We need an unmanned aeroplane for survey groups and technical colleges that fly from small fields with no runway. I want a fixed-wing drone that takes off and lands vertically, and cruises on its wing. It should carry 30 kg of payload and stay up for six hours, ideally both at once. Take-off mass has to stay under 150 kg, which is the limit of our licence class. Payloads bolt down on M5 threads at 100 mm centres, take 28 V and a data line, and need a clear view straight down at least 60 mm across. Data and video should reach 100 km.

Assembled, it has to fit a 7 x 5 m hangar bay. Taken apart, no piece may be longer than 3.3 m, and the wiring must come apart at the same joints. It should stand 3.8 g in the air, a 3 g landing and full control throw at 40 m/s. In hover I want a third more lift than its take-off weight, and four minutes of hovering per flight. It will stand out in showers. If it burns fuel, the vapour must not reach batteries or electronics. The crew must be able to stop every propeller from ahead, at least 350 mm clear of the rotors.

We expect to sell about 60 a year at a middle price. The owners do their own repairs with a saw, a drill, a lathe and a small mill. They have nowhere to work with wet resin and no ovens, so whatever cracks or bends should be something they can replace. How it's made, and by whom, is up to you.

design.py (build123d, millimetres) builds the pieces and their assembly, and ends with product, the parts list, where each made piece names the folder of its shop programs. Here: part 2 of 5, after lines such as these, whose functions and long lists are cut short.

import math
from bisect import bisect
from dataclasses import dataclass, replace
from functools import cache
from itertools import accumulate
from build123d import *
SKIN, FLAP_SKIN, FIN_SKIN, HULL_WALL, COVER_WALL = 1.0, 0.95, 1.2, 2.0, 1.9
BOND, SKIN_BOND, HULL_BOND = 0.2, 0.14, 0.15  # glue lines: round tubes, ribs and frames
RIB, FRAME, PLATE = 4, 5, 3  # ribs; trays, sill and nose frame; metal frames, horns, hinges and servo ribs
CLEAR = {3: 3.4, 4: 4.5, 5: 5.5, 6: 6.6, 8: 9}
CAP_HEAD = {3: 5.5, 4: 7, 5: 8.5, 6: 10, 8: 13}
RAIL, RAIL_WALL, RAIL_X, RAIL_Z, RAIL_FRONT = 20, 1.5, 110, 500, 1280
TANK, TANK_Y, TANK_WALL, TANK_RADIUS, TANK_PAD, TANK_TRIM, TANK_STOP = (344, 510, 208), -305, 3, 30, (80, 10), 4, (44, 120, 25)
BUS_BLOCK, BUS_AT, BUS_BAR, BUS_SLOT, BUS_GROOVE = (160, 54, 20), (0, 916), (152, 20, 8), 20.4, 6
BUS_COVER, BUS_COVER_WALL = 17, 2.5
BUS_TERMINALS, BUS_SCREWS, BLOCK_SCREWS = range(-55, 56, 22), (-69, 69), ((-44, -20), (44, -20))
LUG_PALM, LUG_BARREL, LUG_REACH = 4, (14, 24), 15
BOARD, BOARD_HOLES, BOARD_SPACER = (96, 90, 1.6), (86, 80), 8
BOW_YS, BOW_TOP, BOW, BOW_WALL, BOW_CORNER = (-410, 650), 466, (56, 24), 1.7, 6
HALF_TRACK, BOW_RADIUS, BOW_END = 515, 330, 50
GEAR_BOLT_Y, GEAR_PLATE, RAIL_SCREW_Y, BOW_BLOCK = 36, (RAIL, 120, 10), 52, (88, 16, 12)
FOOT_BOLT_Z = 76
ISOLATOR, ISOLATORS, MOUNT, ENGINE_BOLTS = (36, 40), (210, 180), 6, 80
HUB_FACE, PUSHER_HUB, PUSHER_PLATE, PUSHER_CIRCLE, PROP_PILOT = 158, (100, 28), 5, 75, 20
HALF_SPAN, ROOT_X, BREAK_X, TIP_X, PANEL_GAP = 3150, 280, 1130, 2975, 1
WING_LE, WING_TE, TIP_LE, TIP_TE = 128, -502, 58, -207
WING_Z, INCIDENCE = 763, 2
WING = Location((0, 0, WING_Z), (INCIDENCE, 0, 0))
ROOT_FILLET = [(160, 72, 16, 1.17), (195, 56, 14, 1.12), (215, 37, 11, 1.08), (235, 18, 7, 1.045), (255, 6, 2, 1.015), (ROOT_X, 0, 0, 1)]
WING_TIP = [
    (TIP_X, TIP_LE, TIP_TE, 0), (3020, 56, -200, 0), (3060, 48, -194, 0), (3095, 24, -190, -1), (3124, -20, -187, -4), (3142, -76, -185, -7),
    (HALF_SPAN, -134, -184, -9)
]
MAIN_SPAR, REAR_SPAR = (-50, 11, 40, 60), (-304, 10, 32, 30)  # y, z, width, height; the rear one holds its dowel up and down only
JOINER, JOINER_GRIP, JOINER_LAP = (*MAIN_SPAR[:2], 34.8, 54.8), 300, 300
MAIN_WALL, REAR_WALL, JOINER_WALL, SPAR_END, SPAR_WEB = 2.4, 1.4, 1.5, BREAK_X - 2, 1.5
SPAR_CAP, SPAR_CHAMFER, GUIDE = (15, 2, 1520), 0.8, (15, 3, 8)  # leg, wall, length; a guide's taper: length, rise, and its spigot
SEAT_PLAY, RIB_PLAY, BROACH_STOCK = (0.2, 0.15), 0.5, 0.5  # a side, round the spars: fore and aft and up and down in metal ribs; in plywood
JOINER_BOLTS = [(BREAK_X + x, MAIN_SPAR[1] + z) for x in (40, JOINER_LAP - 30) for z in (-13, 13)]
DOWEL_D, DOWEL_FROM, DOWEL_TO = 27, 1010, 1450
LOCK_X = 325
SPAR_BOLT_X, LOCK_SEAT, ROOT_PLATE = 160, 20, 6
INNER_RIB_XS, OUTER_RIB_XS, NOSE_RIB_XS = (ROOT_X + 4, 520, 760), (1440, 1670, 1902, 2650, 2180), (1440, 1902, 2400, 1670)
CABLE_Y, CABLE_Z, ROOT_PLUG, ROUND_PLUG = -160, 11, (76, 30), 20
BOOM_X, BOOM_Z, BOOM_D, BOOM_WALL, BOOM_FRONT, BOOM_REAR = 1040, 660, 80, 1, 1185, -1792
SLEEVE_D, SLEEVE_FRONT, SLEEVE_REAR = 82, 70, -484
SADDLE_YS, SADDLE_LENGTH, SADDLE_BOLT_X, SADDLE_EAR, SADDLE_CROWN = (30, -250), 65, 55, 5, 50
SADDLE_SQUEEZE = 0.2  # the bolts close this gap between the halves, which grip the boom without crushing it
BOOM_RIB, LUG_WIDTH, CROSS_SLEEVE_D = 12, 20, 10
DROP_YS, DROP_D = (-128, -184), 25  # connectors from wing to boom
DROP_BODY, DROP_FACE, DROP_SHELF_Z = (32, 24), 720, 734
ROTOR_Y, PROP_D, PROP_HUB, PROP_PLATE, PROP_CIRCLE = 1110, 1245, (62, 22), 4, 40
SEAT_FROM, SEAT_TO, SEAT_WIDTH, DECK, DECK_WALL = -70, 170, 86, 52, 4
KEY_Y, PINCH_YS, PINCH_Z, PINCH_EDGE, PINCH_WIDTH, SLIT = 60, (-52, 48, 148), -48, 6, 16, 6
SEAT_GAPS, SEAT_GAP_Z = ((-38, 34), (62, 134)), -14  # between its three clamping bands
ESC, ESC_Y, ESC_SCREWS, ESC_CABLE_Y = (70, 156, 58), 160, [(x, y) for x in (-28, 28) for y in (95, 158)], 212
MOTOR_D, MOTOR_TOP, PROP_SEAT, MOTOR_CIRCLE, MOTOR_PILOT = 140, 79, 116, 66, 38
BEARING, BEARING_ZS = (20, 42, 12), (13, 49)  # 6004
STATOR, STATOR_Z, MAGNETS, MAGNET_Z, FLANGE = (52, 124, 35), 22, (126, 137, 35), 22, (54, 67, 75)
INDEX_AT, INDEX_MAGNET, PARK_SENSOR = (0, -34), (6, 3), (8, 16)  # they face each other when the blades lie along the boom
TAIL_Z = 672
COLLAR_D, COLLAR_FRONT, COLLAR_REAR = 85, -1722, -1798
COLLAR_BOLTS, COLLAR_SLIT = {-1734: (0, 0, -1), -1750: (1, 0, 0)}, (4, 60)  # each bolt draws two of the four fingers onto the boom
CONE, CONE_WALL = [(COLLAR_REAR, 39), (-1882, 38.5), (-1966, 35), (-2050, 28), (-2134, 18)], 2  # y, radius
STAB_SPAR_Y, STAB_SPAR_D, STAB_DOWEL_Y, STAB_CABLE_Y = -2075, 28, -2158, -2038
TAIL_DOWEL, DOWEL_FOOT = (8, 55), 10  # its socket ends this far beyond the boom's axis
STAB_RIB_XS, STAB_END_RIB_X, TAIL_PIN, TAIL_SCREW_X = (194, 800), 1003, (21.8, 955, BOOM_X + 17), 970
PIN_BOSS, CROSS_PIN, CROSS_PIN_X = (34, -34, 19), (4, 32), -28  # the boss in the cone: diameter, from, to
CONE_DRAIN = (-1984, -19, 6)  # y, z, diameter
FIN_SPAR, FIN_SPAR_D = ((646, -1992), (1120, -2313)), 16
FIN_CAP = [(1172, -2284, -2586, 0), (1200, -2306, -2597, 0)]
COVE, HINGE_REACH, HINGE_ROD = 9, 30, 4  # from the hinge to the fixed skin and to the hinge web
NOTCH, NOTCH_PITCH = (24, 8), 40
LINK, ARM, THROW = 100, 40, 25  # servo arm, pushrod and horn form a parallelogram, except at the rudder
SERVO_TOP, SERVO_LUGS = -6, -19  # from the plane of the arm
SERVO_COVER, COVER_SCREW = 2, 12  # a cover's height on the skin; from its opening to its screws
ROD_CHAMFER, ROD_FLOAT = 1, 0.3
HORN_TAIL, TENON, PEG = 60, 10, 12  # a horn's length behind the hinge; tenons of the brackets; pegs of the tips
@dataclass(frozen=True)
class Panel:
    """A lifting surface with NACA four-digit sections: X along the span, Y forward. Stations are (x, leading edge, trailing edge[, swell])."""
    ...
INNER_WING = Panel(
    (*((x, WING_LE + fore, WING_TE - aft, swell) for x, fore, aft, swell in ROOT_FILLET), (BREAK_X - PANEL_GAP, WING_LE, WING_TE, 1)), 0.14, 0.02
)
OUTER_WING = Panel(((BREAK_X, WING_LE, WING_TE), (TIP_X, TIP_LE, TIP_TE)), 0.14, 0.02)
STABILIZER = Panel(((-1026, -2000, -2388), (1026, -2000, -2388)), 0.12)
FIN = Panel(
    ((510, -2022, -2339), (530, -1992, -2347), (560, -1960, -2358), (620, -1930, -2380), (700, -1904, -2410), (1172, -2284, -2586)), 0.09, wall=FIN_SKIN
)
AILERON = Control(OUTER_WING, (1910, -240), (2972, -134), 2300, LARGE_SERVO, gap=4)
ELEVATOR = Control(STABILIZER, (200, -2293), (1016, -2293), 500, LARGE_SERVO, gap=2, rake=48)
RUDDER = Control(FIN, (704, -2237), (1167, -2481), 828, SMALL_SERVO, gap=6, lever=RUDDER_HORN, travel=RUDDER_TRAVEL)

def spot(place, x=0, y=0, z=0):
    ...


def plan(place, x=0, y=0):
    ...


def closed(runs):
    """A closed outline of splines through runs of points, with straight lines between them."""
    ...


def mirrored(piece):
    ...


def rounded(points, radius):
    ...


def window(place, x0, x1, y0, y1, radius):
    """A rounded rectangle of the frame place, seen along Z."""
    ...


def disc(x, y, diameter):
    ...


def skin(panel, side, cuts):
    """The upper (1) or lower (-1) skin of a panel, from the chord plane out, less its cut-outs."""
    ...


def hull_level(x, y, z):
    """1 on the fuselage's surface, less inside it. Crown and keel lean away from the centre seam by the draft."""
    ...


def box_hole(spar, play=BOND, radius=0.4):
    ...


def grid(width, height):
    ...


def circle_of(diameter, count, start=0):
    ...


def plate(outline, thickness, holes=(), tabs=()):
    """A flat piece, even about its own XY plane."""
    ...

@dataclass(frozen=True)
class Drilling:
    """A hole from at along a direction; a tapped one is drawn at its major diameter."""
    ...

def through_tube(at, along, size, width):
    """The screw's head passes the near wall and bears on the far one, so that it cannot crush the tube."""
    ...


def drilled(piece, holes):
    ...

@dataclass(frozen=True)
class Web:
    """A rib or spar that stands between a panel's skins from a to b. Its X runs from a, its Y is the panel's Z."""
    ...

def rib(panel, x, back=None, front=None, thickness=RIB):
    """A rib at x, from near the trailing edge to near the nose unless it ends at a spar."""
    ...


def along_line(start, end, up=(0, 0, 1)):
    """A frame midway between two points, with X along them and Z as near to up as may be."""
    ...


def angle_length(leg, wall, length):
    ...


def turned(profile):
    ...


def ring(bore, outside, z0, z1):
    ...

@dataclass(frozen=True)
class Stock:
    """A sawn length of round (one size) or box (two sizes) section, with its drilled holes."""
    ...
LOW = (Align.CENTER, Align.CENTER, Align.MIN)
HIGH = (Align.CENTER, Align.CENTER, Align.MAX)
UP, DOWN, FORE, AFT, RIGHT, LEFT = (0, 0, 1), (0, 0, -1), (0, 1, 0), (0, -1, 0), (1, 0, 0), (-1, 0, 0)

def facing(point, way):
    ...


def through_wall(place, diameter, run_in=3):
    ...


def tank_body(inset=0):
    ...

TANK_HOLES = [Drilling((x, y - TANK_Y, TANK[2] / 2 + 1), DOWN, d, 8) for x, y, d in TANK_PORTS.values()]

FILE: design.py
def make_fuel_tank():
    outside, room = tank_body(), tank_body(TANK_WALL)
    with BuildPart() as part:
        add(outside)
        add(room, mode=Mode.SUBTRACT)
    return drilled(part.part, TANK_HOLES)


def make_tank_pad():
    return plate(box_hole((0, 0, RAIL, TANK_PAD[0]), 0, 3), TANK_PAD[1])


def make_tank_stop():
    return plate(box_hole((0, 0, *TANK_STOP[:2]), 0, 4), TANK_STOP[2])


def make_bus_block():
    with BuildPart() as part:
        Box(*BUS_BLOCK, align=LOW)
        fillet(part.edges().filter_by(Axis.Z), 4)
        with Locations((0, 0, BUS_BLOCK[2])):
            Box(BUS_BLOCK[0], BUS_SLOT, BUS_GROOVE, align=HIGH, mode=Mode.SUBTRACT)
            with Locations([(x, 0) for x in BUS_TERMINALS]):
                Hole(4)
            with Locations(*((x, 0) for x in BUS_SCREWS), *BLOCK_SCREWS):
                Hole(2)
    return part.part


BUS_HOLES = [
    Drilling((x, 0, BUS_BAR[2] / 2), DOWN, 6, BUS_BAR[2], tapped=True) for x in BUS_TERMINALS
] + [Drilling((x, 0, BUS_BAR[2] / 2), DOWN, CLEAR[4], BUS_BAR[2]) for x in BUS_SCREWS]


def bus_bar_blank():
    return plate(box_hole((0, 0, *BUS_BAR[:2]), 0, 3), BUS_BAR[2])


def make_bus_bar():
    return drilled(bus_bar_blank(), BUS_HOLES)


def make_bus_cover():  # it keeps fingers and dropped screws off the bar; each lug's barrel rises through its roof
    back, front = -BUS_SLOT / 2 - 3, BUS_BLOCK[1] / 2
    with BuildPart() as part:
        Box(*BUS_BLOCK[:2], BUS_COVER_WALL, align=LOW)
        with Locations((0, (back + front) / 2)):
            Box(BUS_BLOCK[0], front - back, BUS_COVER, align=LOW)
            Box(BUS_BLOCK[0] - 4, front - back - 4, BUS_COVER - 2, align=LOW, mode=Mode.SUBTRACT)
        with Locations([(x, LUG_REACH) for x in BUS_TERMINALS]):
            Box(LUG_BARREL[0] + 2, LUG_BARREL[0] + 2, BUS_COVER, align=LOW, mode=Mode.SUBTRACT)
        with Locations([(x, front) for x in BUS_TERMINALS]):
            Box(LUG_BARREL[0] + 2, LUG_BARREL[0], BUS_COVER, align=LOW, mode=Mode.SUBTRACT)
        with Locations(*BLOCK_SCREWS):
            Hole(CLEAR[4] / 2)
    return part.part


def make_board():
    with BuildPart() as part:
        Box(*BOARD, align=LOW)
        with GridLocations(*BOARD_HOLES, 2, 2):
            Hole(1.6)
    return part.part


# ---------------------------------------------------------------- landing gear

GEAR_Z = RAIL_Z - RAIL / 2 - GEAR_PLATE[2]
GEAR_HOLES = [
    Drilling((0, side * y, GEAR_PLATE[2] / 2), DOWN, d, GEAR_PLATE[2], tapped=True) for d, y in ((6, GEAR_BOLT_Y), (5, RAIL_SCREW_Y)) for side in (-1, 1)
]
BOW_Z = BOW_TOP - BOW[1] / 2
GEAR_SPACER = ring(CLEAR[6], 12, 0, GEAR_Z - BOW_Z - BOW_BLOCK[1])
BOW_BLOCK_HOLES = [Drilling((side * GEAR_BOLT_Y, BOW_BLOCK[1], 0), AFT, CLEAR[6], BOW_BLOCK[1]) for side in (-1, 1)]
BOW_HOLES = [Drilling((side * (HALF_TRACK + BOW[1] / 2), 0, FOOT_BOLT_Z), (-side, 0, 0), CLEAR[5], BOW[1] + 1) for side in (-1, 1)]


def gear_plate_blank():
    return plate(box_hole((0, 0, *GEAR_PLATE[:2]), 0, 4), GEAR_PLATE[2])


def make_gear_plate():
    return drilled(gear_plate_blank(), GEAR_HOLES)


def make_gear_spacer():
    return turned(GEAR_SPACER)


def bow_block_blank():
    outline = window(Pos(), -BOW_BLOCK[0] / 2, BOW_BLOCK[0] / 2, 0, BOW_BLOCK[1], 1.5)
    return plate(outline, BOW_BLOCK[2], [box_hole((0, 0, *BOW), SKIN_BOND, BOW_CORNER + SKIN_BOND)])


def make_bow_block():  # two close solid round the bow, which has no hole where it bends most
    return drilled(bow_block_blank(), BOW_BLOCK_HOLES)


def make_landing_bow():
    with BuildPart() as part:
        with BuildLine(Plane.XZ):
            FilletPolyline((-HALF_TRACK, BOW_END), (-HALF_TRACK, BOW_Z), (HALF_TRACK, BOW_Z), (HALF_TRACK, BOW_END), radius=BOW_RADIUS)
        with BuildSketch(Plane((-HALF_TRACK, 0, BOW_END))):
            RectangleRounded(BOW[1], BOW[0], BOW_CORNER)
            offset(amount=-BOW_WALL, mode=Mode.SUBTRACT)
        sweep()
    return drilled(part.part, BOW_HOLES)


FOOT = [(0, 22, 36), (12, 38, 72), (32, 45, 94), (56, 46, 100), (80, 43, 91), (102, 36, 74), (122, 32, 66)]  # z, width, length
FOOT_CHEEK = 17  # from the middle to the seats of its bolt


def foot_body():
    with BuildPart() as part:
        for z, width, length in FOOT:
            with BuildSketch(Plane.XY.offset(z)):
                RectangleRounded(width, length, 0.4 * width)
        loft()
    return part.part


def foot_cores():
    """The socket for the bow, and the seats of the bolt on the right and on the left."""
    with BuildPart() as socket:
        with BuildSketch(Plane.XY.offset(BOW_END)):
            RectangleRounded(BOW[1], BOW[0], BOW_CORNER)
        extrude(amount=100)
        with BuildSketch(Plane.XY.offset(BOW_END)):  # the hollow that cushions a landing
            RectangleRounded(BOW[1] - 2 * BOW_WALL, BOW[0] - 2 * BOW_WALL, BOW_CORNER - BOW_WALL)
        extrude(amount=-34)
    seats = []
    for side in (1, -1):
        with BuildPart(facing((side * FOOT_CHEEK, 0, FOOT_BOLT_Z), (side, 0, 0))) as seat:
            Cone(6, 7, 12, align=LOW)
            Cylinder(CLEAR[5] / 2, FOOT_CHEEK - BOW[1] / 2, align=HIGH)
        seats.append(seat.part)
    return socket.part, *seats


def make_foot():
    body, cores = foot_body(), foot_cores()
    with BuildPart() as part:
        add(body)
        for core in cores:
            add(core, mode=Mode.SUBTRACT)
    return part.part


# ---------------------------------------------------------------- engine fittings


def make_engine_mount():
    with BuildSketch() as outline:
        RectangleRounded(ENGINE_BOLTS + 34, ENGINE_BOLTS + 34, 12)
        for side in (-1, 1):
            SlotCenterToCenter(math.hypot(*ISOLATORS), 32, rotation=side * math.degrees(math.atan2(ISOLATORS[1], ISOLATORS[0])))
    holes = [disc(x, z, CLEAR[8]) for x, z in grid(*ISOLATORS) + grid(ENGINE_BOLTS, ENGINE_BOLTS)]
    return plate(outline.sketch.face(), MOUNT, [*holes, disc(0, 0, 56)])


def make_pusher_plate():
    return plate(disc(0, 0, PUSHER_HUB[0]), PUSHER_PLATE, [disc(x, y, CLEAR[8]) for x, y in circle_of(PUSHER_CIRCLE, 6)])


# ---------------------------------------------------------------- wing

OUTER_BOOM_RIB_X = BOOM_X + SADDLE_BOLT_X


def centre_spar(spar, wall, way, locks=()):
    """way: 1 if its frame stands ahead of it, -1 if behind."""
    bolts = [hole for x in (-SPAR_BOLT_X, SPAR_BOLT_X) for hole in through_tube((x, -way * spar[2] / 2, 0), (0, way, 0), 8, spar[2])]
    locks = [Drilling((side * x, 0, spar[3] / 2), DOWN, CLEAR[6], spar[3] + 1) for x in locks for side in (-1, 1)]
    return Stock("X", spar[2:], wall, -SPAR_END, SPAR_END, (*bolts, *locks))


MAIN_TUBE, REAR_TUBE = centre_spar(MAIN_SPAR, MAIN_WALL, 1), centre_spar(REAR_SPAR, REAR_WALL, -1, (LOCK_X, OUTER_BOOM_RIB_X))
JOINER_TUBE = Stock("X", JOINER[2:], JOINER_WALL, BREAK_X - JOINER_GRIP, BREAK_X + JOINER_LAP, tuple(
    hole for x, z in JOINER_BOLTS for hole in through_tube((x, -JOINER[2] / 2, z - JOINER[1]), FORE, 6, JOINER[2])))
DOWEL_TUBE = Stock("X", (DOWEL_D,), 1, DOWEL_FROM, DOWEL_TO, (Drilling((OUTER_BOOM_RIB_X, 0, DOWEL_D / 2), DOWN, CLEAR[6], DOWEL_D + 1),))


def chamfered(stock, length):
    body = stock.piece()
    with BuildPart() as part:
        add(body)
        ends = part.faces().sort_by(Axis.X)
        chamfer([*ends[0].outer_wire().edges(), *ends[-1].outer_wire().edges()], length)
    return part.part


def make_main_spar():
    return chamfered(MAIN_TUBE, SPAR_CHAMFER)


def make_rear_spar():
    return chamfered(REAR_TUBE, SPAR_CHAMFER)


def make_guide(tube):  # the tapered nose that leads a tube into its spar
    length, rise, spigot = GUIDE
    section = lambda inset: Circle(tube.size[0] / 2 - inset) if len(tube.size) == 1 else RectangleRounded(*(size - 2 * inset for size in tube.size), 1)
    with BuildPart() as part:
        for x, inset in ((0, BOND), (-length, rise)):
            with BuildSketch(Plane.YZ.offset(x)):
                section(inset)
        loft()
        with BuildSketch(Plane.YZ):
            section(tube.wall + BOND / 2)
        extrude(amount=spigot)
        with BuildSketch(Plane.YZ):
            section(rise + 1.5)
        extrude(amount=length, both=True, mode=Mode.SUBTRACT)
    return part.part


def make_wing_joiner():
    return JOINER_TUBE.piece()


def make_wing_dowel():
    return DOWEL_TUBE.piece()


def root_edge(side):
    """What is trimmed off the root fillet so that it lies close against the fuselage."""
    edge = []
    for k in range(41):
        y, inside, outside = WING_LE + 60 - (k / 40) ** 2 * (WING_LE - WING_TE + 90), ROOT_FILLET[0][0], ROOT_X
        while outside - inside > 0.05:
            x = (inside + outside) / 2
            z = min(INNER_WING.height(x, y + ahead, 1, SKIN) for ahead in (0, 5)) if side > 0 else -INNER_WING.height(x, y, -1)
            inside, outside = (x, outside) if hull_level(*spot(WING, x - PANEL_GAP, y, z - PANEL_GAP)) < 1 else (inside, x)
        edge.append((outside, y))
    return Face(closed([edge[::-1], [(100, edge[0][1] + 40), (100, edge[-1][1] - 40)]]))


def lug_seat(y):
    """Where a boom saddle bears, as (y, z) of the wing."""
    return tuple(spot(WING.inverse(), 0, y, BOOM_Z + SADDLE_EAR))[1:]


def inner_skin_cuts(side):
    if side > 0:
        return {"root edge": root_edge(side), "lock screw": disc(LOCK_X, REAR_SPAR[0], 18)}
    cuts = {"root edge": root_edge(side), "panel lock screw": disc(OUTER_BOOM_RIB_X, REAR_SPAR[0], 18)}
    for k, (x, y) in enumerate((BOOM_X + x, y) for x in (-SADDLE_BOLT_X, SADDLE_BOLT_X) for y in SADDLE_YS):
        cuts[f"boom lug {k + 1}"] = box_hole((x, y - 1, BOOM_RIB, LUG_WIDTH), 2, 4)
    return cuts | {f"cable hole {k + 1}": disc(BOOM_X, y, DROP_D + 15) for k, y in enumerate(DROP_YS)}


@cache
def make_inner_skin(side, hand=1):
    return skin(INNER_WING, side, inner_skin_cuts(side)) if hand > 0 else mirrored(make_inner_skin(side))


WING_RIB = rib(INNER_WING, INNER_RIB_XS[0])
PANEL_RIB = rib(OUTER_WING, BREAK_X + RIB / 2)
BOOM_WEB = rib(INNER_WING, BOOM_X, REAR_SPAR[0] - 32, SADDLE_YS[0] + 22, BOOM_RIB)
ROOT_WEB = rib(INNER_WING, INNER_RIB_XS[0] + (RIB + ROOT_PLATE) / 2 + SKIN_BOND, REAR_SPAR[0] - 28, MAIN_SPAR[0] + 35, ROOT_PLATE)
LOCK_WEB = rib(INNER_WING, LOCK_X, REAR_SPAR[0] - 32, REAR_SPAR[0] + 32, BOOM_RIB)
PLUG_WEB = Web(INNER_WING, (ROOT_X - RIB, REAR_SPAR[0] - 24), (ROOT_X - RIB, MAIN_SPAR[0] + 30), bond=2)
ROOT_FACE = WING * Pos(INNER_RIB_XS[0] - RIB / 2, CABLE_Y, CABLE_Z)


def full_rib(web, holes):
    return web.piece([*holes, *(web.opening(*ys, top=top) for ys, top in (((-400, -350), 0), ((-275, -215), 9), ((-15, 30), 9), ((42, 90), 0)))])


def spar_ways(web):
    return [web.seat(spar, RIB_PLAY) for spar in (MAIN_SPAR, REAR_SPAR)]


def make_wing_rib():
    return full_rib(WING_RIB, [*spar_ways(WING_RIB), WING_RIB.seat((CABLE_Y, CABLE_Z, *ROOT_PLUG)), *WING_RIB.notches()])


def make_root_plate(stock=0):  # it turns the wing's twist into a pair of forces on the two spars
    seats = [ROOT_WEB.slide(MAIN_SPAR, stock), ROOT_WEB.slide(REAR_SPAR, stock)]
    return ROOT_WEB.piece([*seats, *(ROOT_WEB.opening(*ys, 11) for ys in ((-276, -214), (-204, -116), (-108, -82)))])


def make_plug_rib():  # it stays on the spars, and holds the root plug where the wing's socket finds it
    return PLUG_WEB.piece([
        PLUG_WEB.seat(MAIN_SPAR, SKIN_BOND), PLUG_WEB.seat(REAR_SPAR, SKIN_BOND), PLUG_WEB.seat((CABLE_Y, CABLE_Z, *ROOT_PLUG), 2 + SKIN_BOND),
        PLUG_WEB.opening(-275, -215), PLUG_WEB.opening(-108, -82)])


def make_drop_shelf():  # between the boom ribs, it holds the sockets that the boom plugs into
    half = SADDLE_BOLT_X - BOOM_RIB / 2 - SKIN_BOND
    return plate(window(Pos(), -half, half, DROP_YS[1] - 26, DROP_YS[0] + 26, 1), RIB, [disc(0, y, DROP_BODY[0] + BOND) for y in DROP_YS])


def plug_hole(web):
    return web.crossing((0, CABLE_Y, CABLE_Z), RIGHT, ROUND_PLUG)


def make_end_rib():
    return full_rib(WING_RIB, [*spar_ways(WING_RIB), plug_hole(WING_RIB)])


def dowel_hole(web):
    return web.crossing((0, *REAR_SPAR[:2]), RIGHT, DOWEL_D)


def make_panel_rib():
    return full_rib(PANEL_RIB, [PANEL_RIB.seat(JOINER), dowel_hole(PANEL_RIB), plug_hole(PANEL_RIB)])


def lock_notch(web, side):
    return box_hole((REAR_SPAR[0] - web.a[1], REAR_SPAR[1] + side * (LOCK_SEAT + 15), 18, 30), 0, 2)


def lock_holes(web, side):
    """A lock screw passes one cheek of the rib and the spar, and is tapped into the other cheek."""
    s, way = REAR_SPAR[0] - web.a[1], (0, -side, 0)
    start = (s, REAR_SPAR[1] + side * LOCK_SEAT, 0)
    return [Drilling(start, way, CLEAR[6], 8), Drilling(start, way, 6, 2 * LOCK_SEAT + 11, tapped=True)]


def lock_rib_blank():
    return LOCK_WEB.piece([LOCK_WEB.seat(REAR_SPAR), lock_notch(LOCK_WEB, 1)])


def make_lock_rib():
    return drilled(lock_rib_blank(), lock_holes(LOCK_WEB, 1))


LUG_PLACES = [Location((lug_seat(y)[0] - BOOM_WEB.a[1], lug_seat(y)[1]), -INCIDENCE) for y in SADDLE_YS]
BOOM_RIB_HOLES = [*lock_holes(BOOM_WEB, -1), *(Drilling(tuple(lug.position), tuple(Plane(lug).y_dir), 6, 13, tapped=True, blind=True) for lug in LUG_PLACES)]


def boom_rib_blank(stock=0):
    lugs = [window(lug, -LUG_WIDTH / 2, LUG_WIDTH / 2, 0, 80, 2) for lug in LUG_PLACES]
    openings = [BOOM_WEB.opening(*ys, 7) for ys in ((-277, -232), (-222, -156), (-146, -82), (-18, 36))]
    return BOOM_WEB.piece([BOOM_WEB.slide(MAIN_SPAR, stock), BOOM_WEB.slide(REAR_SPAR, stock), lock_notch(BOOM_WEB, -1), *openings], lugs)


def make_boom_rib():
    return drilled(boom_rib_blank(), BOOM_RIB_HOLES)


SPAR_BACK = JOINER[0] + JOINER[2] / 2
OUTER_SPAR = Web(OUTER_WING, *((x, SPAR_BACK + SPAR_WEB / 2) for x in (BREAK_X + RIB, TIP_X - RIB)), SPAR_WEB)


def make_outer_spar():
    web = OUTER_SPAR
    holes = [disc(x - web.a[0], z, CLEAR[6]) for x, z in JOINER_BOLTS]
    for s in range(600, 1400, 50):
        top, bottom = web.limit(s, 1), web.limit(s, -1)
        holes.append(disc(s, (top + bottom) / 2, round(top - bottom) - 2 * SPAR_CAP[0] - 4))
    return web.piece(holes)


SPAR_FRONT = SPAR_BACK + SPAR_WEB


@cache
def cap_place(side):
    """A cap's heel lies on the web's front face, and its flange runs forward along the upper (1) or the lower (-1) skin."""
    room = lambda x: min(OUTER_WING.height(x, SPAR_FRONT + y, side, SKIN + SKIN_BOND) for y in (0, SPAR_CAP[0]))
    ends = [OUTER_SPAR.a[0] + 1 + x for x in (0, SPAR_CAP[2])]
    sag = max(0, sum(map(room, ends)) / 2 - room(sum(ends) / 2))
    return along_line(*((x, SPAR_FRONT, side * (room(x) - sag)) for x in ends)) * Rot(-90 * (side > 0), 0, 0)


def make_spar_cap():
    return angle_length(*SPAR_CAP)


def web_front(control, x):
    """Where a rib at x ends against a hinge web."""
    return max(control.ahead(x + side * RIB / 2, HINGE_REACH + RIB)[1] for side in (-1, 1))


OUTER_RIBS = [rib(OUTER_WING, x, web_front(AILERON, x) if x > AILERON.start.X else None, SPAR_BACK) for x in OUTER_RIB_XS]
NOSE_RIBS = [rib(OUTER_WING, x, SPAR_FRONT + SPAR_CAP[1]) for x in NOSE_RIB_XS]
TIP_RIB = rib(OUTER_WING, TIP_X - RIB / 2, AILERON.end.Y + 18)
TIP_PEGS, TIP_SCREW, TIP_SEAT = [(10, 3), (-70, 4)], (-12, -2), 4  # the tip unscrews to free the hinge rod


def make_outer_rib(k):
    web = OUTER_RIBS[k]
    openings = [((-275, -200), (-188, -112), (-100, -48)), ((-270, -185), (-173, -48)), ((-220, -165), (-153, -48)), ((-115, -48),), ((-150, -48),)][k]
    return web.piece([web.opening(*ys, top=8 * bool(web.notches())) for ys in openings] + web.notches() + [dowel_hole(web)] * (k == 0))


def make_nose_rib(k):
    web, (leg, wall, _), flanges = NOSE_RIBS[k], SPAR_CAP, []
    for side in (1, -1):
        heel = spot(cap_place(side), web.a[0] - cap_place(side).position.X)
        flanges.append(box_hole((0, heel.Z + side * wall, 2 * (leg - wall), 4 * wall), SKIN_BOND, 0.1))
    return web.piece([web.opening(-8, web.b[1] - 34, top=8 * bool(web.notches())), *flanges, *web.notches()])


def make_tip_rib():
    return TIP_RIB.piece([*(TIP_RIB.crossing((0, *peg), RIGHT, PEG) for peg in TIP_PEGS), TIP_RIB.crossing((0, *TIP_SCREW), RIGHT, CLEAR[3])])


def end_cap(panel, rows, room, pegs, screw):
    """A hollow tip through rows (x, leading edge, trailing edge, droop), with pegs and a screw for the last rib. room: the rows of its hollow."""

    def body(rows, inset):
        sections = []
        for x, front, back, droop in rows:
            local = Panel(
                ((0, front - 3 * inset, back + 10 * inset), (1, front - 3 * inset, back + 10 * inset)), panel.thickness - 1.2 * inset / (front - back),
                panel.camber
            )
            sections.append(closed([[(x, y, droop + side * z) for y, z in local.runs(0, side)[0][::side]] for side in (1, -1)]))
        return Solid.make_loft(sections)

    outside, hollow, root = body(rows, 0), body(room, 1.4), rows[0][0]
    hollow = drilled(hollow, [Drilling((root, *screw), RIGHT, 11, 14)])
    with BuildPart() as part:
        add(outside)
        add(hollow, mode=Mode.SUBTRACT)
        with BuildSketch(Plane.YZ.offset(root)):
            with Locations(pegs):
                Circle(PEG / 2)
        extrude(amount=-8)
        chamfer(part.edges().group_by(Axis.X)[0], 0.8)
        with BuildSketch(Plane.YZ.offset(root)):  # powder escape
            with Locations(Vector(pegs[1]) - Vector(30, 0)):
                SlotOverall(36, 12)
        extrude(amount=4, mode=Mode.SUBTRACT)
    return drilled(part.part, [Drilling((root, *screw), RIGHT, CLEAR[3], TIP_SEAT), Drilling((root + TIP_SEAT, *screw), RIGHT, 7, 200)])


@cache
def make_wing_tip(hand=1):
    return end_cap(OUTER_WING, WING_TIP, [(TIP_X + 2, *WING_TIP[0][1:]), *WING_TIP[1:5]], TIP_PEGS, TIP_SCREW) if hand > 0 else mirrored(make_wing_tip())


def flap_bay(control):
    """The cut in a skin for a control surface, with the row of notches along its hinge line."""
    start, end = control.start.X - control.gap, control.end.X + 80
    bay = rounded([control.ahead(start, -300), control.ahead(end, -300), control.ahead(end, COVE), control.ahead(start, COVE)], 4)
    middle, count = control.station((control.start.X + control.end.X) / 2), int((control.end - control.start).length / NOTCH_PITCH - 0.5)
    with BuildSketch() as notch:
        with Locations((0, COVE + 1)):
            SlotOverall(NOTCH[0], 2 * NOTCH[1] - 1.2)
        split(bisect_by=Plane((0, COVE + NOTCH[1], 0), z_dir=AFT))
    with BuildSketch() as sketch:
        add(bay)
        with Locations(Location(plan(middle), math.degrees(math.atan2(control.axis.Y, control.axis.X)))), GridLocations(NOTCH_PITCH, 0, count, 1):
            add(notch.sketch)
    return sketch.sketch.face()


def servo_hatch(control):
    """The opening through which a servo is changed, as x from, x to, y from, y to of its horn's frame."""
    length, width, depth = control.servo
    return SERVO_TOP - depth - 8, depth + 6, LINK - width / 2 - 14, LINK + length - width / 2 + 8


def cover_screws(control):
    """Frames on the skin at both ends of a servo's hatch, with Z outward."""
    x0, x1, y0, y1 = servo_hatch(control)
    depth = lambda x, y: control.panel.height(x, y, -1)
    points = [plan(control.horn, x, (y0 + y1) / 2) for x in (x0 - COVER_SCREW, x1 + COVER_SCREW)]
    return [facing((x, y, -depth(x, y)), (depth(x - 6, y) - depth(x + 6, y), depth(x, y - 6) - depth(x, y + 6), -12)) for x, y in points]


def hatch_cuts(control):
    screws = {f"cover screw {k + 1}": disc(*plan(place), 8) for k, place in enumerate(cover_screws(control))}
    return screws | {"servo hatch": window(control.horn, *servo_hatch(control), 6)}


def outer_skin_cuts(side):
    return {"aileron bay": flap_bay(AILERON)} | (hatch_cuts(AILERON) if side < 0 else {})


@cache
def make_outer_skin(side, hand=1):
    return skin(OUTER_WING, side, outer_skin_cuts(side)) if hand > 0 else mirrored(make_outer_skin(side))


# ---------------------------------------------------------------- control surfaces


def arm_slot(control):
    return window(control.horn, -4, 4, LINK - 22, LINK + 22, 3.5)


@cache
def make_servo_cover(control, hand=1):
    if hand < 0:
        return mirrored(make_servo_cover(control))
    x0, x1, y0, y1 = servo_hatch(control)
    sections, slot = [], arm_slot(control)
    for end in (x0 - COVER_SCREW - 7, x1 + COVER_SCREW + 7):
        run = [plan(control.horn, end, y0 - 6 + (y1 - y0 + 12) * k / 6) for k in range(7)]
        sections.append(Face(closed([[(x, y, -control.panel.height(x, y, -1) - out) for x, y in run[::way]] for out, way in ((0.1, 1), (SERVO_COVER, -1))])))
    with BuildPart() as part:
        loft(sections, ruled=True)
        extrude(slot, 60, both=True, mode=Mode.SUBTRACT)
    return drilled(part.part, [through_wall(place, CLEAR[3]) for place in cover_screws(control)])


def rake_line(control, inset=0):
    """The slanted outer end that keeps an elevator clear of the rudder."""
    x, hinge, back, radius = control.flap.stations[1]
    return (x - control.rake - inset, back), (x - 1 - inset, hinge + radius)


def flap_cuts(control):
    to_flap = control.place.inverse()
    cuts = {f"hinge slot {k + 1}": window(to_flap * hinge, -2.5 + 14 * min(control.axis.Y, 0), 2.5, -3, 40, 2.4) for k, hinge in enumerate(control.hinges)}
    cuts["horn slot"] = window(to_flap * control.horn, -2.5, 2.5, -34, -1, 2.4)
    if control.rake:
        back, front = map(Vector, rake_line(control))
        back, front = back + (back - front) * 0.2, front + (front - back) * 0.2
        cuts["raked end"] = Face(Wire.make_polygon([back, back + Vector(99, 0), front + Vector(99, 0), front]))
    return cuts


def make_flap_skin(control, side):
    return skin(control.flap, side, flap_cuts(control))


def flap_ribs(control):
    """The ribs that close a control surface at its root and at its end."""
    flap, ribs = control.flap, []
    for x in (RIB / 2, flap.stations[1][0] - RIB):
        hinge, back, radius = flap.edges(x)
        ribs.append(Web(flap, (x, back + 18), (x, hinge + 0.65 * radius), bond=BOND))
    if control.rake:
        back, front = map(Vector, rake_line(control, 3))
        ribs[1] = Web(flap, *(tuple(back + (front - back) * share)[:2] for share in (0.17, 0.95)))
    return ribs


def rod_hole(control, web, room=0):
    return web.crossing((0, 0, 0), (*control.flap.stations[1][:2], 0), HINGE_ROD + room)


def make_flap_rib(control, k):
    web = flap_ribs(control)[k]
    return web.piece([rod_hole(control, web)])


def nose_web(control, station, tail, thickness, bond=SKIN_BOND):
    """A short rib square to the hinge, in the nose of a control surface."""
    place = control.place.inverse() * station
    radius = control.flap.edges(place.position.X)[2]
    return Web(control.flap, plan(place, 0, -tail), plan(place, 0, 0.65 * radius), thickness, bond)


def hinge_ribs(control):
    return [nose_web(control, hinge * Pos(PLATE + RIB / 2, 0), 40, RIB, BOND) for hinge in control.hinges]


def make_hinge_rib(control, k):  # it carries the rod close beside a bracket
    web = hinge_ribs(control)[k]
    return web.piece([rod_hole(control, web)])


def horn_web(control):
    return nose_web(control, control.horn, HORN_TAIL, PLATE)


def horn_eye(control):
    return plan((control.place * horn_web(control).place).inverse() * control.horn * Pos(0, *control.eye))


def make_horn(control):  # bonded to both skins, it stands clear of the rod
    web, (x, y) = horn_web(control), horn_eye(control)
    arm = Face(Wire.make_polygon([(HORN_TAIL - 27, 0), (HORN_TAIL - 27, -16), (x - 4, y - 4), (x + 4, y + 4), (HORN_TAIL - 5, -20), (HORN_TAIL - 5, 0)]))
    return web.piece([rod_hole(control, web, 1.8), disc(x, y, 3.1)], [arm, disc(x, y, 12)])

def hinge_rod(control):
    """It lies loose between a rib and the tip, cap or fin, and stands out of its surface far enough for pliers."""
    stops = {
        AILERON: (OUTER_RIB_XS[2] + RIB / 2, TIP_X), RUDDER: (FIN_RIBS[1].a[0] + RIB / 2, FIN_CAP[0][0]),
        ELEVATOR: (STAB_RIB_XS[0] + RIB / 2, BOOM_X - FIN.height(TAIL_Z, ELEVATOR.end.Y + 1, 1)),
    }[control]
    room = ROD_FLOAT + (HINGE_ROD / 2 - ROD_CHAMFER) * abs(control.axis.Y)
    return Stock("X", (HINGE_ROD,), 0, *(round((x + way * room - control.start.X) / control.axis.X, 1) for x, way in zip(stops, (1, -1))))


def make_hinge_rod(control):
    return chamfered(hinge_rod(control), ROD_CHAMFER)


def make_hinge_bracket():  # X forward from the hinge; the tenon is bonded into the hinge web
    with BuildSketch() as outline:
        Circle(5.5)
        Polygon((0, -3.5), (18, -4.5), (HINGE_REACH, -8), (HINGE_REACH, 8), (18, 4.5), (0, 3.5), align=None)
        with Locations((HINGE_REACH + 3, 0)):
            Rectangle(6, TENON)
    return plate(outline.sketch.face(), PLATE, [disc(0, 0, HINGE_ROD + BOND)])


def hinge_web(control):
    start, end = {
        AILERON: (OUTER_RIB_XS[2] + RIB / 2, TIP_X - RIB), ELEVATOR: (STAB_RIB_XS[0] + RIB / 2, STAB_END_RIB_X - RIB / 2), RUDDER: (697, FIN_CAP[0][0] - RIB)
    }[control]
    skew = abs(control.axis.Y) * RIB / 2
    return Web(control.panel, *(control.ahead(x, HINGE_REACH + RIB / 2) for x in (start + skew, end - skew)))


def make_hinge_web(control):
    web = hinge_web(control)
    mortises = [box_hole((*plan(web.place.inverse() * hinge), PLATE, TENON), 0.1, 0.1) for hinge in control.hinges]
    return web.piece(mortises)


def servo_screws(servo):
    """In the frame of the output, as (y, z); the output stands half a width from the case's rear end."""
    length, width, _ = servo
    return [((length - width) / 2 + y, z) for y, z in grid(length + 9, width / 2)]


FIN_SPAR_WAY = (Vector(FIN_SPAR[1]) - Vector(FIN_SPAR[0])).normalized()
TAIL_SPARS = {ELEVATOR: ((0, STAB_SPAR_Y, 0), RIGHT, STAB_SPAR_D), RUDDER: ((*FIN_SPAR[0], 0), FIN_SPAR_WAY, FIN_SPAR_D)}


def servo_web(control):
    """A servo's rib runs from the hinge web to the spar: it butts on the wing's, and hooks over those of the tail."""
    x = SERVO_LUGS - PLATE / 2
    web = lambda front: Web(control.panel, plan(control.horn, x, HINGE_REACH + RIB), plan(control.horn, x, front), PLATE)
    if control is AILERON:
        return web((SPAR_BACK - spot(control.horn, x + PLATE / 2).Y) / control.axis.X)
    return web(HINGE_REACH + RIB + web(LINK).crossing(*TAIL_SPARS[control]).bounding_box().max.X + 6)


def servo_in_web(control):
    return Pos(*plan(servo_web(control).place.inverse() * control.horn, 0, LINK))


def servo_rib_blank(control):
    length, width, _ = control.servo
    web = servo_web(control)
    holes = [box_hole(((length - width) / 2, 0, length, width), 0.3).moved(servo_in_web(control)), disc(20, control.horn.position.Z, 18)]
    if control in TAIL_SPARS:
        seat = web.crossing(*TAIL_SPARS[control]).bounding_box()
        holes.append(window(Pos(), seat.min.X, seat.max.X, -60, seat.max.Y, seat.max.Y - 0.1))
    return web.piece(holes)


def servo_rib_holes(control):
    return [Drilling((*plan(servo_in_web(control), y, z), PLATE / 2), DOWN, 3, PLATE, tapped=True) for y, z in servo_screws(control.servo)]


def make_servo_rib(control):
    return drilled(servo_rib_blank(control), servo_rib_holes(control))


# ---------------------------------------------------------------- booms and lift motors

SEAT_PLACES = [Location((0, ROTOR_Y), 180), Location((0, -ROTOR_Y), 0)]
CROSS_BOLTS = COLLAR_BOLTS | {spot(seat, 0, KEY_Y).Y: RIGHT for seat in SEAT_PLACES}


def both_walls(middle, way, outside, diameter):
    return [Drilling(tuple(Vector(middle) + Vector(way) * side * outside / 2), tuple(Vector(way) * -side), diameter, 6) for side in (-1, 1)]


def sleeve_holes(diameter):
    return (*(Drilling((0, y, diameter / 2), DOWN, DROP_D, 10) for y in DROP_YS), *(Drilling((0, y, -diameter / 2), UP, CLEAR[6], 5) for y in SADDLE_YS))


BOOM_TUBE = Stock("Y", (BOOM_D,), BOOM_WALL, BOOM_REAR, BOOM_FRONT, (
    *sleeve_holes(BOOM_D),
    *(Drilling((0, spot(seat, 0, ESC_CABLE_Y).Y, BOOM_D / 2), DOWN, DROP_D, 8) for seat in SEAT_PLACES),
    *(hole for y, way in CROSS_BOLTS.items() for hole in both_walls((0, y, 0), way, BOOM_D, CROSS_SLEEVE_D + BOND))))
SLEEVE_TUBE = Stock("Y", (SLEEVE_D,), (SLEEVE_D - BOOM_D - BOND) / 2, SLEEVE_REAR, SLEEVE_FRONT, sleeve_holes(SLEEVE_D))
CROSS_TUBE = Stock("X", (CROSS_SLEEVE_D,), 1.8, 0.3 - BOOM_D / 2, BOOM_D / 2 - 0.3)
BOOM_RING, BOOM_BORE_R = ring(BOOM_D + BOND, 86, 0, 14), (BOOM_D - BOND) / 2 - BOOM_WALL
BOOM_PLUG = [(0, 0), (36, 0), (36, -12), (BOOM_BORE_R, -12), (BOOM_BORE_R, 0), (BOOM_D / 2, 0), (BOOM_D / 2, 2), (0, 2)]


def make_boom():
    return BOOM_TUBE.piece()


def make_boom_sleeve():
    return SLEEVE_TUBE.piece()


def make_cross_sleeve():  # it keeps a cross bolt from crushing the boom
    return CROSS_TUBE.piece()


def make_boom_ring():
    return turned(BOOM_RING)


def make_boom_plug():
    return turned(BOOM_PLUG)


def profile_length(section, start, end):
    """A length along Y of an extrusion whose section is drawn as (x, z)."""
    with BuildPart() as part:
        with BuildSketch(Plane.XZ.offset(-end)):
            add(section)
        extrude(amount=end - start)
    return part.part


def saddle_section():
    with BuildSketch() as sketch:
        Circle(SLEEVE_D / 2 + 2)
        RectangleRounded(2 * SADDLE_BOLT_X + 16, 2 * SADDLE_EAR, 2)
        RectangleRounded(12, 2 * SADDLE_CROWN, 1)
        Circle(SLEEVE_D / 2, mode=Mode.SUBTRACT)
        split(bisect_by=Plane((0, SADDLE_SQUEEZE / 2, 0), z_dir=FORE))
    return sketch.sketch.face()


SADDLE_HOLES = [
    *(Drilling((x, 0, SADDLE_EAR), DOWN, CLEAR[6], SADDLE_EAR) for x in (-SADDLE_BOLT_X, SADDLE_BOLT_X)),
    Drilling((0, 0, SADDLE_CROWN), DOWN, 6, 11, tapped=True)
]


def make_saddle_half():
    return drilled(profile_length(saddle_section(), -SADDLE_LENGTH / 2, SADDLE_LENGTH / 2), SADDLE_HOLES)


def seat_section():
    """A ring with a pinch lug under a flat deck."""
    half = SEAT_WIDTH / 2
    with BuildSketch() as sketch:
        with Locations((0, (DECK - 8) / 2)):
            RectangleRounded(SEAT_WIDTH, DECK + 8, 1.5)
        with Locations((0, (DECK - DECK_WALL + 20) / 2)):
            RectangleRounded(SEAT_WIDTH - 4, DECK - DECK_WALL - 20, 1.5, mode=Mode.SUBTRACT)
        Circle(half - 1)
        with Locations((0, PINCH_Z - PINCH_EDGE)):
            RectangleRounded(PINCH_WIDTH, 18, 1.5, align=(Align.CENTER, Align.MIN))
        Circle((BOOM_D + BOND) / 2, mode=Mode.SUBTRACT)
    return sketch.sketch.face()


SEAT_CROSS_HOLES = [
    *(Drilling((side * SEAT_WIDTH / 2, KEY_Y, 0), (-side, 0, 0), CLEAR[6], 6) for side in (-1, 1)),
    *(Drilling((PINCH_WIDTH / 2, y, PINCH_Z), LEFT, CLEAR[5], PINCH_WIDTH + 1) for y in PINCH_YS)]
MOTOR_SCREWS, ACCESS = circle_of(MOTOR_CIRCLE, 4, 45), 12


def deck_window():  # cooling air reaches the underside of the speed controller
    return window(Pos(), -20, 20, ESC_SCREWS[0][1] - 10, ESC_SCREWS[1][1], 8)


def make_motor_seat():
    body, opening = profile_length(seat_section(), SEAT_FROM, SEAT_TO), Pos(0, 0, DECK) * deck_window()
    with BuildPart(Plane.XY.offset(DECK)) as deck_holes:
        for places, diameter in (([(0, 0)], MOTOR_PILOT), (MOTOR_SCREWS, CLEAR[6]), (ESC_SCREWS, 4)):
            with Locations(places):
                Cylinder(diameter / 2, DECK_WALL + 1, align=HIGH)
    with BuildPart() as part:
        add(body)
        add(deck_holes.part, mode=Mode.SUBTRACT)
        extrude(opening, DECK_WALL + 1, dir=DOWN, mode=Mode.SUBTRACT)
        Box(SLIT, 2 * SEAT_TO + 2, BOOM_D, align=HIGH, mode=Mode.SUBTRACT)
        for start, end in SEAT_GAPS:
            with Locations((0, (start + end) / 2, SEAT_GAP_Z)):
                Box(SEAT_WIDTH, end - start, BOOM_D, align=HIGH, mode=Mode.SUBTRACT)
        with Locations([(x, y, DECK - DECK_WALL - 2) for x, y in MOTOR_SCREWS]):  # the driver's way to the motor screws
            Cylinder(ACCESS / 2, 100, align=HIGH, mode=Mode.SUBTRACT)
    return drilled(part.part, SEAT_CROSS_HOLES)


SHAFT_R, BEARING_TOP = BEARING[0] / 2, BEARING_ZS[1] + BEARING[2]
JOURNAL_R, SEAT_R = SHAFT_R + 0.005, BEARING[1] / 2 - 0.01  # seats of the 6004 bearings, k5 and N7
HUB_R = STATOR[0] / 2 - 0.03
MOTOR_BASE = [
    (SEAT_R, 0), (68, 0), (68, 3), (39, 3), (39, 12), (29, 12), (29, STATOR_Z), (HUB_R, STATOR_Z), (HUB_R, BEARING_TOP + 3), (18.5, BEARING_TOP + 3),
    (18.5, BEARING_TOP), (SEAT_R, BEARING_TOP)
]
BASE_HOLES = [Drilling((x, y, 0), UP, 6, 12, tapped=True) for x, y in MOTOR_SCREWS]
BASE_HOLES += [Drilling((x, y, 0), UP, 20, 3) for x, y in circle_of(106, 8, 22.5)]  # cooling air passes through the stator
PILOT_RING = [(17, -4), (MOTOR_PILOT / 2 - 0.05, -4), (MOTOR_PILOT / 2 - 0.05, 0), (SEAT_R - 0.05, 0), (SEAT_R - 0.05, BEARING_ZS[0]), (17, BEARING_ZS[0])]
OUTER_SPACER = ring(37, BEARING[1] - 0.2, BEARING_ZS[0] + BEARING[2], BEARING_ZS[1])
INNER_SPACER = ring(BEARING[0] + 0.2, 25, BEARING_ZS[0] + BEARING[2], BEARING_ZS[1])
SHAFT_WASHER = ring(CLEAR[8], 25, BEARING_ZS[0] - 4, BEARING_ZS[0])
SHAFT_END, SHAFT_TIP = BEARING_ZS[0] + 0.5, PROP_SEAT + 14
MOTOR_SHAFT = [
    (0, SHAFT_END), (JOURNAL_R, SHAFT_END), (JOURNAL_R, BEARING_TOP), (12.5, BEARING_TOP), (12.5, FLANGE[1]), (FLANGE[0] / 2, FLANGE[1]),
    (FLANGE[0] / 2, FLANGE[2]), (SHAFT_R - 0.025, FLANGE[2]), (SHAFT_R - 0.025, SHAFT_TIP), (0, SHAFT_TIP)
]
ADAPTER_SCREWS, PROP_SCREWS, ADAPTER_SEAT = circle_of(PROP_CIRCLE, 4), circle_of(PROP_CIRCLE, 4, 45), MOTOR_TOP + 13
SHAFT_HOLES = [
    Drilling((0, 0, SHAFT_END), UP, 8, 16, tapped=True, blind=True), Drilling((0, 0, SHAFT_TIP), DOWN, 17, SHAFT_TIP - MOTOR_TOP, blind=True),
    *(Drilling((x, y, FLANGE[2]), DOWN, 5, FLANGE[2] - FLANGE[1], tapped=True) for x, y in ADAPTER_SCREWS)
]
BELL_R, MAGNET_TOP = MAGNETS[1] / 2 + 0.05, MAGNET_Z + MAGNETS[2]
MOTOR_BELL = [
    (BELL_R, 13), (MOTOR_D / 2, 13), (MOTOR_D / 2, MOTOR_TOP - 3), (MOTOR_D / 2 - 3, MOTOR_TOP), (SHAFT_R, MOTOR_TOP), (SHAFT_R, FLANGE[2]),
    (BELL_R - 1, FLANGE[2]), (BELL_R - 1, MAGNET_TOP), (BELL_R, MAGNET_TOP)
]
VENTS = 6
PROP_ADAPTER = [*ring(PROP_PILOT, FLANGE[0], MOTOR_TOP, PROP_SEAT)[:3], (13.5, PROP_SEAT), (13.5, ADAPTER_SEAT), (PROP_PILOT / 2, ADAPTER_SEAT)]
COUNTERBORE, PROP_THREAD = 9.5, 17
ADAPTER_HOLES = [
    *(Drilling((x, y, PROP_SEAT), DOWN, d, PROP_SEAT - z) for d, z in ((CLEAR[5], MOTOR_TOP), (COUNTERBORE, ADAPTER_SEAT)) for x, y in ADAPTER_SCREWS),
    *(Drilling((x, y, PROP_SEAT), DOWN, 6, PROP_THREAD, tapped=True, blind=True) for x, y in PROP_SCREWS)]


def make_motor_base():
    return drilled(turned(MOTOR_BASE), BASE_HOLES)


def make_pilot_ring():
    return turned(PILOT_RING)


def make_outer_spacer():
    return turned(OUTER_SPACER)


def make_inner_spacer():
    return turned(INNER_SPACER)


def make_shaft_washer():
    return turned(SHAFT_WASHER)


def make_motor_shaft():  # solid through the upper bearing, from bar that is quenched and tempered
    body = turned(MOTOR_SHAFT)
    with BuildPart() as part:
        add(body)
        fillet(part.edges().filter_by(GeomType.CIRCLE).filter_by_position(Axis.Z, BEARING_TOP - 0.1, BEARING_TOP + 0.1).sort_by(SortBy.RADIUS)[0], 0.5)
    return drilled(part.part, SHAFT_HOLES)


def bell_vent():
    return rounded([(35, -11), (58, -22), (58, 22), (35, 11)], 6)


def make_motor_bell():
    body, vent = turned(MOTOR_BELL), bell_vent()
    with BuildPart() as part:
        add(body)
        with BuildSketch(Plane.XY.offset(MOTOR_TOP)):
            with PolarLocations(0, VENTS):
                add(vent)
            with Locations(ADAPTER_SCREWS):
                Circle(CLEAR[5] / 2)
        extrude(amount=FLANGE[2] - MOTOR_TOP, mode=Mode.SUBTRACT)
        with Locations((*INDEX_AT, MOTOR_TOP)):
            Hole((INDEX_MAGNET[0] + BOND) / 2, INDEX_MAGNET[1])
    return part.part


def make_prop_adapter():
    return drilled(turned(PROP_ADAPTER), ADAPTER_HOLES)


def make_prop_plate():
    return plate(disc(0, 0, FLANGE[0]), PROP_PLATE, [disc(0, 0, 14), *(disc(x, y, CLEAR[6]) for x, y in PROP_SCREWS)])


# ---------------------------------------------------------------- tail

COLLAR_LENGTH, COLLAR_DEPTH, SPIGOT, SPIGOT_R = COLLAR_FRONT - COLLAR_REAR, COLLAR_FRONT - BOOM_REAR, 24, 35
TAIL_COLLAR = [
    ((BOOM_D + BOND) / 2, 0), (COLLAR_D / 2, 0), (COLLAR_D / 2, COLLAR_LENGTH), (SPIGOT_R, COLLAR_LENGTH), (SPIGOT_R, COLLAR_LENGTH + SPIGOT),
    (SPIGOT_R - 2, COLLAR_LENGTH + SPIGOT), (SPIGOT_R - 2, COLLAR_DEPTH + RIB), ((ROUND_PLUG + BOND) / 2, COLLAR_DEPTH + RIB),
    ((ROUND_PLUG + BOND) / 2, COLLAR_DEPTH), ((BOOM_D + BOND) / 2, COLLAR_DEPTH)
]
COLLAR_PLACE = Pos(0, COLLAR_FRONT) * Rot(90, 0, 45)
COLLAR_HOLES = [
    hole for y, way in COLLAR_BOLTS.items() for hole in both_walls((0, 0, COLLAR_FRONT - y), spot(Rot(90, 0, 45).inverse(), *way), COLLAR_D, CLEAR[6])
]
FIN_SPAR_PLACE = Plane(FIN_SPAR[0], FIN_SPAR_WAY, UP).location
FIN_TUBE = Stock("X", (FIN_SPAR_D,), 1.5, 0, round(math.dist(*FIN_SPAR)))
STAB_TUBE = Stock(
    "X", (STAB_SPAR_D,), 1, -STAB_END_RIB_X - 2, STAB_END_RIB_X + 2,
    tuple(Drilling((x, 0, -STAB_SPAR_D / 2), UP, CLEAR[5], 4) for x in (-TAIL_SCREW_X, TAIL_SCREW_X))
)
PIN_R, PIN_LENGTH = (STAB_SPAR_D - BOND) / 2 - STAB_TUBE.wall, TAIL_PIN[2] - TAIL_PIN[1]
PIN_SHOULDER = BOOM_X + PIN_BOSS[1] - TAIL_PIN[1]
PIN_PROFILE = [(0, 0), (PIN_R, 0), (PIN_R, PIN_SHOULDER), (TAIL_PIN[0] / 2, PIN_SHOULDER), (TAIL_PIN[0] / 2, PIN_LENGTH - 0.5), (0, PIN_LENGTH - 0.5)]
PIN_HOLES = [
    Drilling((-PIN_R, 0, TAIL_SCREW_X - TAIL_PIN[1]), RIGHT, 5, 13, tapped=True, blind=True), Drilling((0, 0, PIN_LENGTH - 0.5), DOWN, 14, 38, blind=True),
    Drilling((-TAIL_PIN[0] / 2, 0, BOOM_X + CROSS_PIN_X - TAIL_PIN[1]), RIGHT, CROSS_PIN[0] + 0.1, TAIL_PIN[0])
]
FIN_CABLE_Y = -2048


def make_tail_collar():
    body, (width, length) = turned(TAIL_COLLAR), COLLAR_SLIT
    with BuildPart() as part:
        add(body)
        for plane in (Plane.XZ, Plane.YZ):
            with BuildSketch(plane):
                SlotOverall(2 * length, width, rotation=90)
            extrude(amount=COLLAR_D, both=True, mode=Mode.SUBTRACT)
    return drilled(part.part, COLLAR_HOLES)


def make_tail_pin():
    return drilled(turned(PIN_PROFILE), PIN_HOLES)


def make_fin_spar():
    return FIN_TUBE.piece()


def make_stabilizer_spar():
    return STAB_TUBE.piece()


def cone_body(inset):
    outline = Face(closed([[(radius - inset, y + inset * (y == CONE[-1][0])) for y, radius in CONE], [(0, CONE[-1][0] + inset), (0, CONE[0][0])]]))
    return Solid.revolve(outline, 360, Axis.Y).rotate(Axis.Y, 90)


def cone_radius(y):
    flank = Edge.make_spline([(radius, at) for at, radius in CONE], parameters=list(range(len(CONE))))
    return flank.position_at((CONE[0][0] - y) / (CONE[0][0] - CONE[-1][0])).X if y > CONE[-1][0] else 0


@cache
def make_tail_cone(hand=1):
    """The boom's tapering end, about the boom's axis: it holds the fin's spar and the stabilizer's pin and dowel."""
    if hand < 0:
        return mirrored(make_tail_cone())
    outside, room, rise = cone_body(0), cone_body(CONE_WALL), TAIL_Z - BOOM_Z
    spar = facing((0, FIN_SPAR[0][1], FIN_SPAR[0][0] - BOOM_Z), (0, FIN_SPAR_WAY.Y, FIN_SPAR_WAY.X))
    pin = facing((TAIL_PIN[2] - BOOM_X, STAB_SPAR_Y, rise), LEFT)
    with BuildPart() as hollow:
        add(room)
        split(bisect_by=Plane((0, STAB_SPAR_Y + PIN_BOSS[0] / 2 + 2, 0), z_dir=FORE))
        split(bisect_by=Plane((0, COLLAR_REAR - SPIGOT, 0), z_dir=AFT))
        with Locations(spar):
            Cylinder(FIN_SPAR_D / 2 + CONE_WALL, 160, mode=Mode.SUBTRACT)
    with BuildPart() as part:
        add(outside)
        with Locations((0, STAB_DOWEL_Y + 14, rise - 3)):
            Box(30, 50, 24)
        with Locations(facing((PIN_BOSS[1], STAB_SPAR_Y, rise), RIGHT)):
            Cylinder(PIN_BOSS[0] / 2, PIN_BOSS[2] - PIN_BOSS[1], align=LOW)
        add(hollow.part, mode=Mode.SUBTRACT)
        sockets = [
            (spar, FIN_SPAR_D + BOND, 90), (pin, TAIL_PIN[0] + BOND, 60), (facing((CROSS_PIN_X, STAB_SPAR_Y, rise - CROSS_PIN[1] / 2), UP), CROSS_PIN[0] + BOND, 40),
            (facing((CROSS_PIN_X, STAB_SPAR_Y, rise), DOWN), 3, 20), (facing((DOWEL_FOOT, STAB_DOWEL_Y, rise), LEFT), TAIL_DOWEL[0] + BOND, 30),
            (facing((0, COLLAR_REAR, 0), AFT), 2 * SPIGOT_R + BOND, SPIGOT + 1), (facing((-12, STAB_CABLE_Y, rise), LEFT), 10, 30),
            (facing((0, FIN_CABLE_Y, 12), UP), 10, 30), (facing((16, *CONE_DRAIN[:2]), RIGHT), CONE_DRAIN[2], 30),
        ]
        for place, diameter, depth in sockets:
            with Locations(place):
                Cylinder(diameter / 2, depth, align=LOW, mode=Mode.SUBTRACT)
    return part.part


def cone_notch():
    """The cut in a fin's skin where the cone stands out of it."""
    runs = []
    for side in (1, -1):
        runs.append([])
        for y in range(-1880, -2109, -12):
            radius, reach = cone_radius(y) + 0.7, 0
            for _ in range(6):
                reach = math.sqrt(max(radius**2 - FIN.height(BOOM_Z + side * reach, y + 4, 1, 1.5 * SKIN) ** 2, 25))
            runs[-1].append((BOOM_Z + side * reach, y))
    with BuildSketch() as sketch:
        with BuildLine():
            flanks = [Spline(run) for run in runs]
            ThreePointArc(flanks[0] @ 1, (BOOM_Z, runs[0][-1][1] - 12), flanks[1] @ 1)
            Line(runs[0][0], runs[1][0])
        make_face()
    return sketch.sketch.face()


def fin_skin_cuts(side):
    cuts = {"rudder bay": flap_bay(RUDDER), "cone notch": cone_notch()}
    inboard = hatch_cuts(RUDDER) | {"tail pin": disc(TAIL_Z, STAB_SPAR_Y, PIN_BOSS[0] + 2), "dowel": disc(TAIL_Z, STAB_DOWEL_Y, TAIL_DOWEL[0] + 3)}
    return cuts | inboard if side < 0 else cuts


@cache
def make_fin_skin(side, hand=1):
    return skin(FIN, side, fin_skin_cuts(side)) if hand > 0 else mirrored(make_fin_skin(side))


FIN_RIBS = [
    rib(FIN, FIN.stations[0][0] + RIB / 2, FIN.stations[0][2] + 14), rib(FIN, 695, None, -2185), *(rib(FIN, z, web_front(RUDDER, z)) for z in (740, 1080)),
    rib(FIN, FIN_CAP[0][0] - RIB / 2, RUDDER.end.Y + 16)
]
FIN_PEGS, FIN_SCREW = [(-2335, 0), (-2425, 0)], (-2380, 0)


def make_fin_rib(k):
    web = FIN_RIBS[k]
    spar = web.crossing((*FIN_SPAR[0], 0), FIN_SPAR_WAY, FIN_SPAR_D)
    if web is FIN_RIBS[-1]:
        return web.piece([*(web.crossing((0, *peg), RIGHT, PEG) for peg in FIN_PEGS), web.crossing((0, *FIN_SCREW), RIGHT, CLEAR[3])])
    if web is FIN_RIBS[2]:
        return web.piece([spar, web.opening(-2195, -2082, 8)])
    return web.piece([spar] if web is FIN_RIBS[3] else [])


def make_fin_cap():
    return end_cap(FIN, FIN_CAP, [(x + inward, *rest) for (x, *rest), inward in zip(FIN_CAP, (2, -2))], FIN_PEGS, FIN_SCREW)


def stabilizer_end():
    """What is trimmed off so that the stabilizer's right end follows cone and fin."""
    edge = [(BOOM_X - max(cone_radius(y), *(FIN.height(TAIL_Z + z, y, 1) for z in (-24, 24)), 13.5) - 1.5, y) for y in range(-1985, -2300, -26)]
    return Face(closed([edge, [(BOOM_X + 30, edge[-1][1]), (BOOM_X + 30, edge[0][1])]]))


def stabilizer_cuts(side):
    right = {"elevator bay": flap_bay(ELEVATOR), "end": stabilizer_end()}
    if side < 0:
        right |= hatch_cuts(ELEVATOR) | {"tail screw": disc(TAIL_SCREW_X, STAB_SPAR_Y, 12)}
    return {f"right {name}": cut for name, cut in right.items()} | {f"left {name}": cut.mirror(Plane.YZ) for name, cut in right.items()}


def make_stabilizer_skin(side):
    return skin(STABILIZER, side, stabilizer_cuts(side))


STAB_RIBS = [rib(STABILIZER, STAB_RIB_XS[0]), rib(STABILIZER, STAB_RIB_XS[1], web_front(ELEVATOR, 0)), rib(STABILIZER, STAB_END_RIB_X, ELEVATOR.end.Y + 20)]


def make_stabilizer_rib(k):
    web = STAB_RIBS[k]
    rear = [web.hole(STAB_DOWEL_Y, TAIL_DOWEL[0] + BOND), web.opening(-2245, -2180, 8)] if k == 2 else [web.opening(-2245, -2100, 8)]
    return web.piece([web.hole(STAB_SPAR_Y, STAB_SPAR_D + BOND), web.hole(STAB_CABLE_Y, 16), *rear])


# ---------------------------------------------------------------- bought parts

BUTTON_HEAD = {3: 5.7, 4: 7.6, 5: 9.5, 6: 10.5, 8: 14}
NUT = {3: (5.5, 2.4, 4), 4: (7, 3.2, 5), 5: (8, 4.7, 6.2), 6: (10, 5.2, 7), 8: (13, 6.8, 9.2)}
WASHER = 1.6


def make_screw(d, length):  # ISO 4762
    with BuildPart() as part:
        Cylinder(CAP_HEAD[d] / 2, d, align=LOW)
        Cylinder(d / 2, length, align=HIGH)
        with BuildSketch(Plane.XY.offset(d)):
            RegularPolygon(0.4 * d, 6, major_radius=False)
        extrude(amount=-0.55 * d, mode=Mode.SUBTRACT)
    return part.part


def make_button_screw(d, length):  # ISO 7380
    with BuildPart() as part:
        with BuildSketch(Plane.XZ):
            Polygon(
                (0, -length), (d / 2, -length), (d / 2, 0), (BUTTON_HEAD[d] / 2, 0), (BUTTON_HEAD[d] / 2, 0.15 * d), (0.44 * d, 0.55 * d), (0, 0.55 * d),
                align=None
            )
        revolve(axis=Axis.Z)
        with BuildSketch(Plane.XY.offset(0.55 * d)):
            RegularPolygon(0.31 * d, 6, major_radius=False)
        extrude(amount=-0.33 * d, mode=Mode.SUBTRACT)
    return part.part


def make_nut(d):  # ISO 10511
    flats, body, height = NUT[d]
    with BuildPart() as part:
        with BuildSketch():
            RegularPolygon(flats / 2, 6, major_radius=False)
        extrude(amount=body)
        Cylinder(0.44 * flats, height, align=LOW)
        Hole(d / 2)
    return part.part


def make_ring(bore, outside, height):
    with BuildPart() as part:
        Cylinder(outside / 2, height, align=LOW)
        if bore:
            Hole(bore / 2)
    return part.part
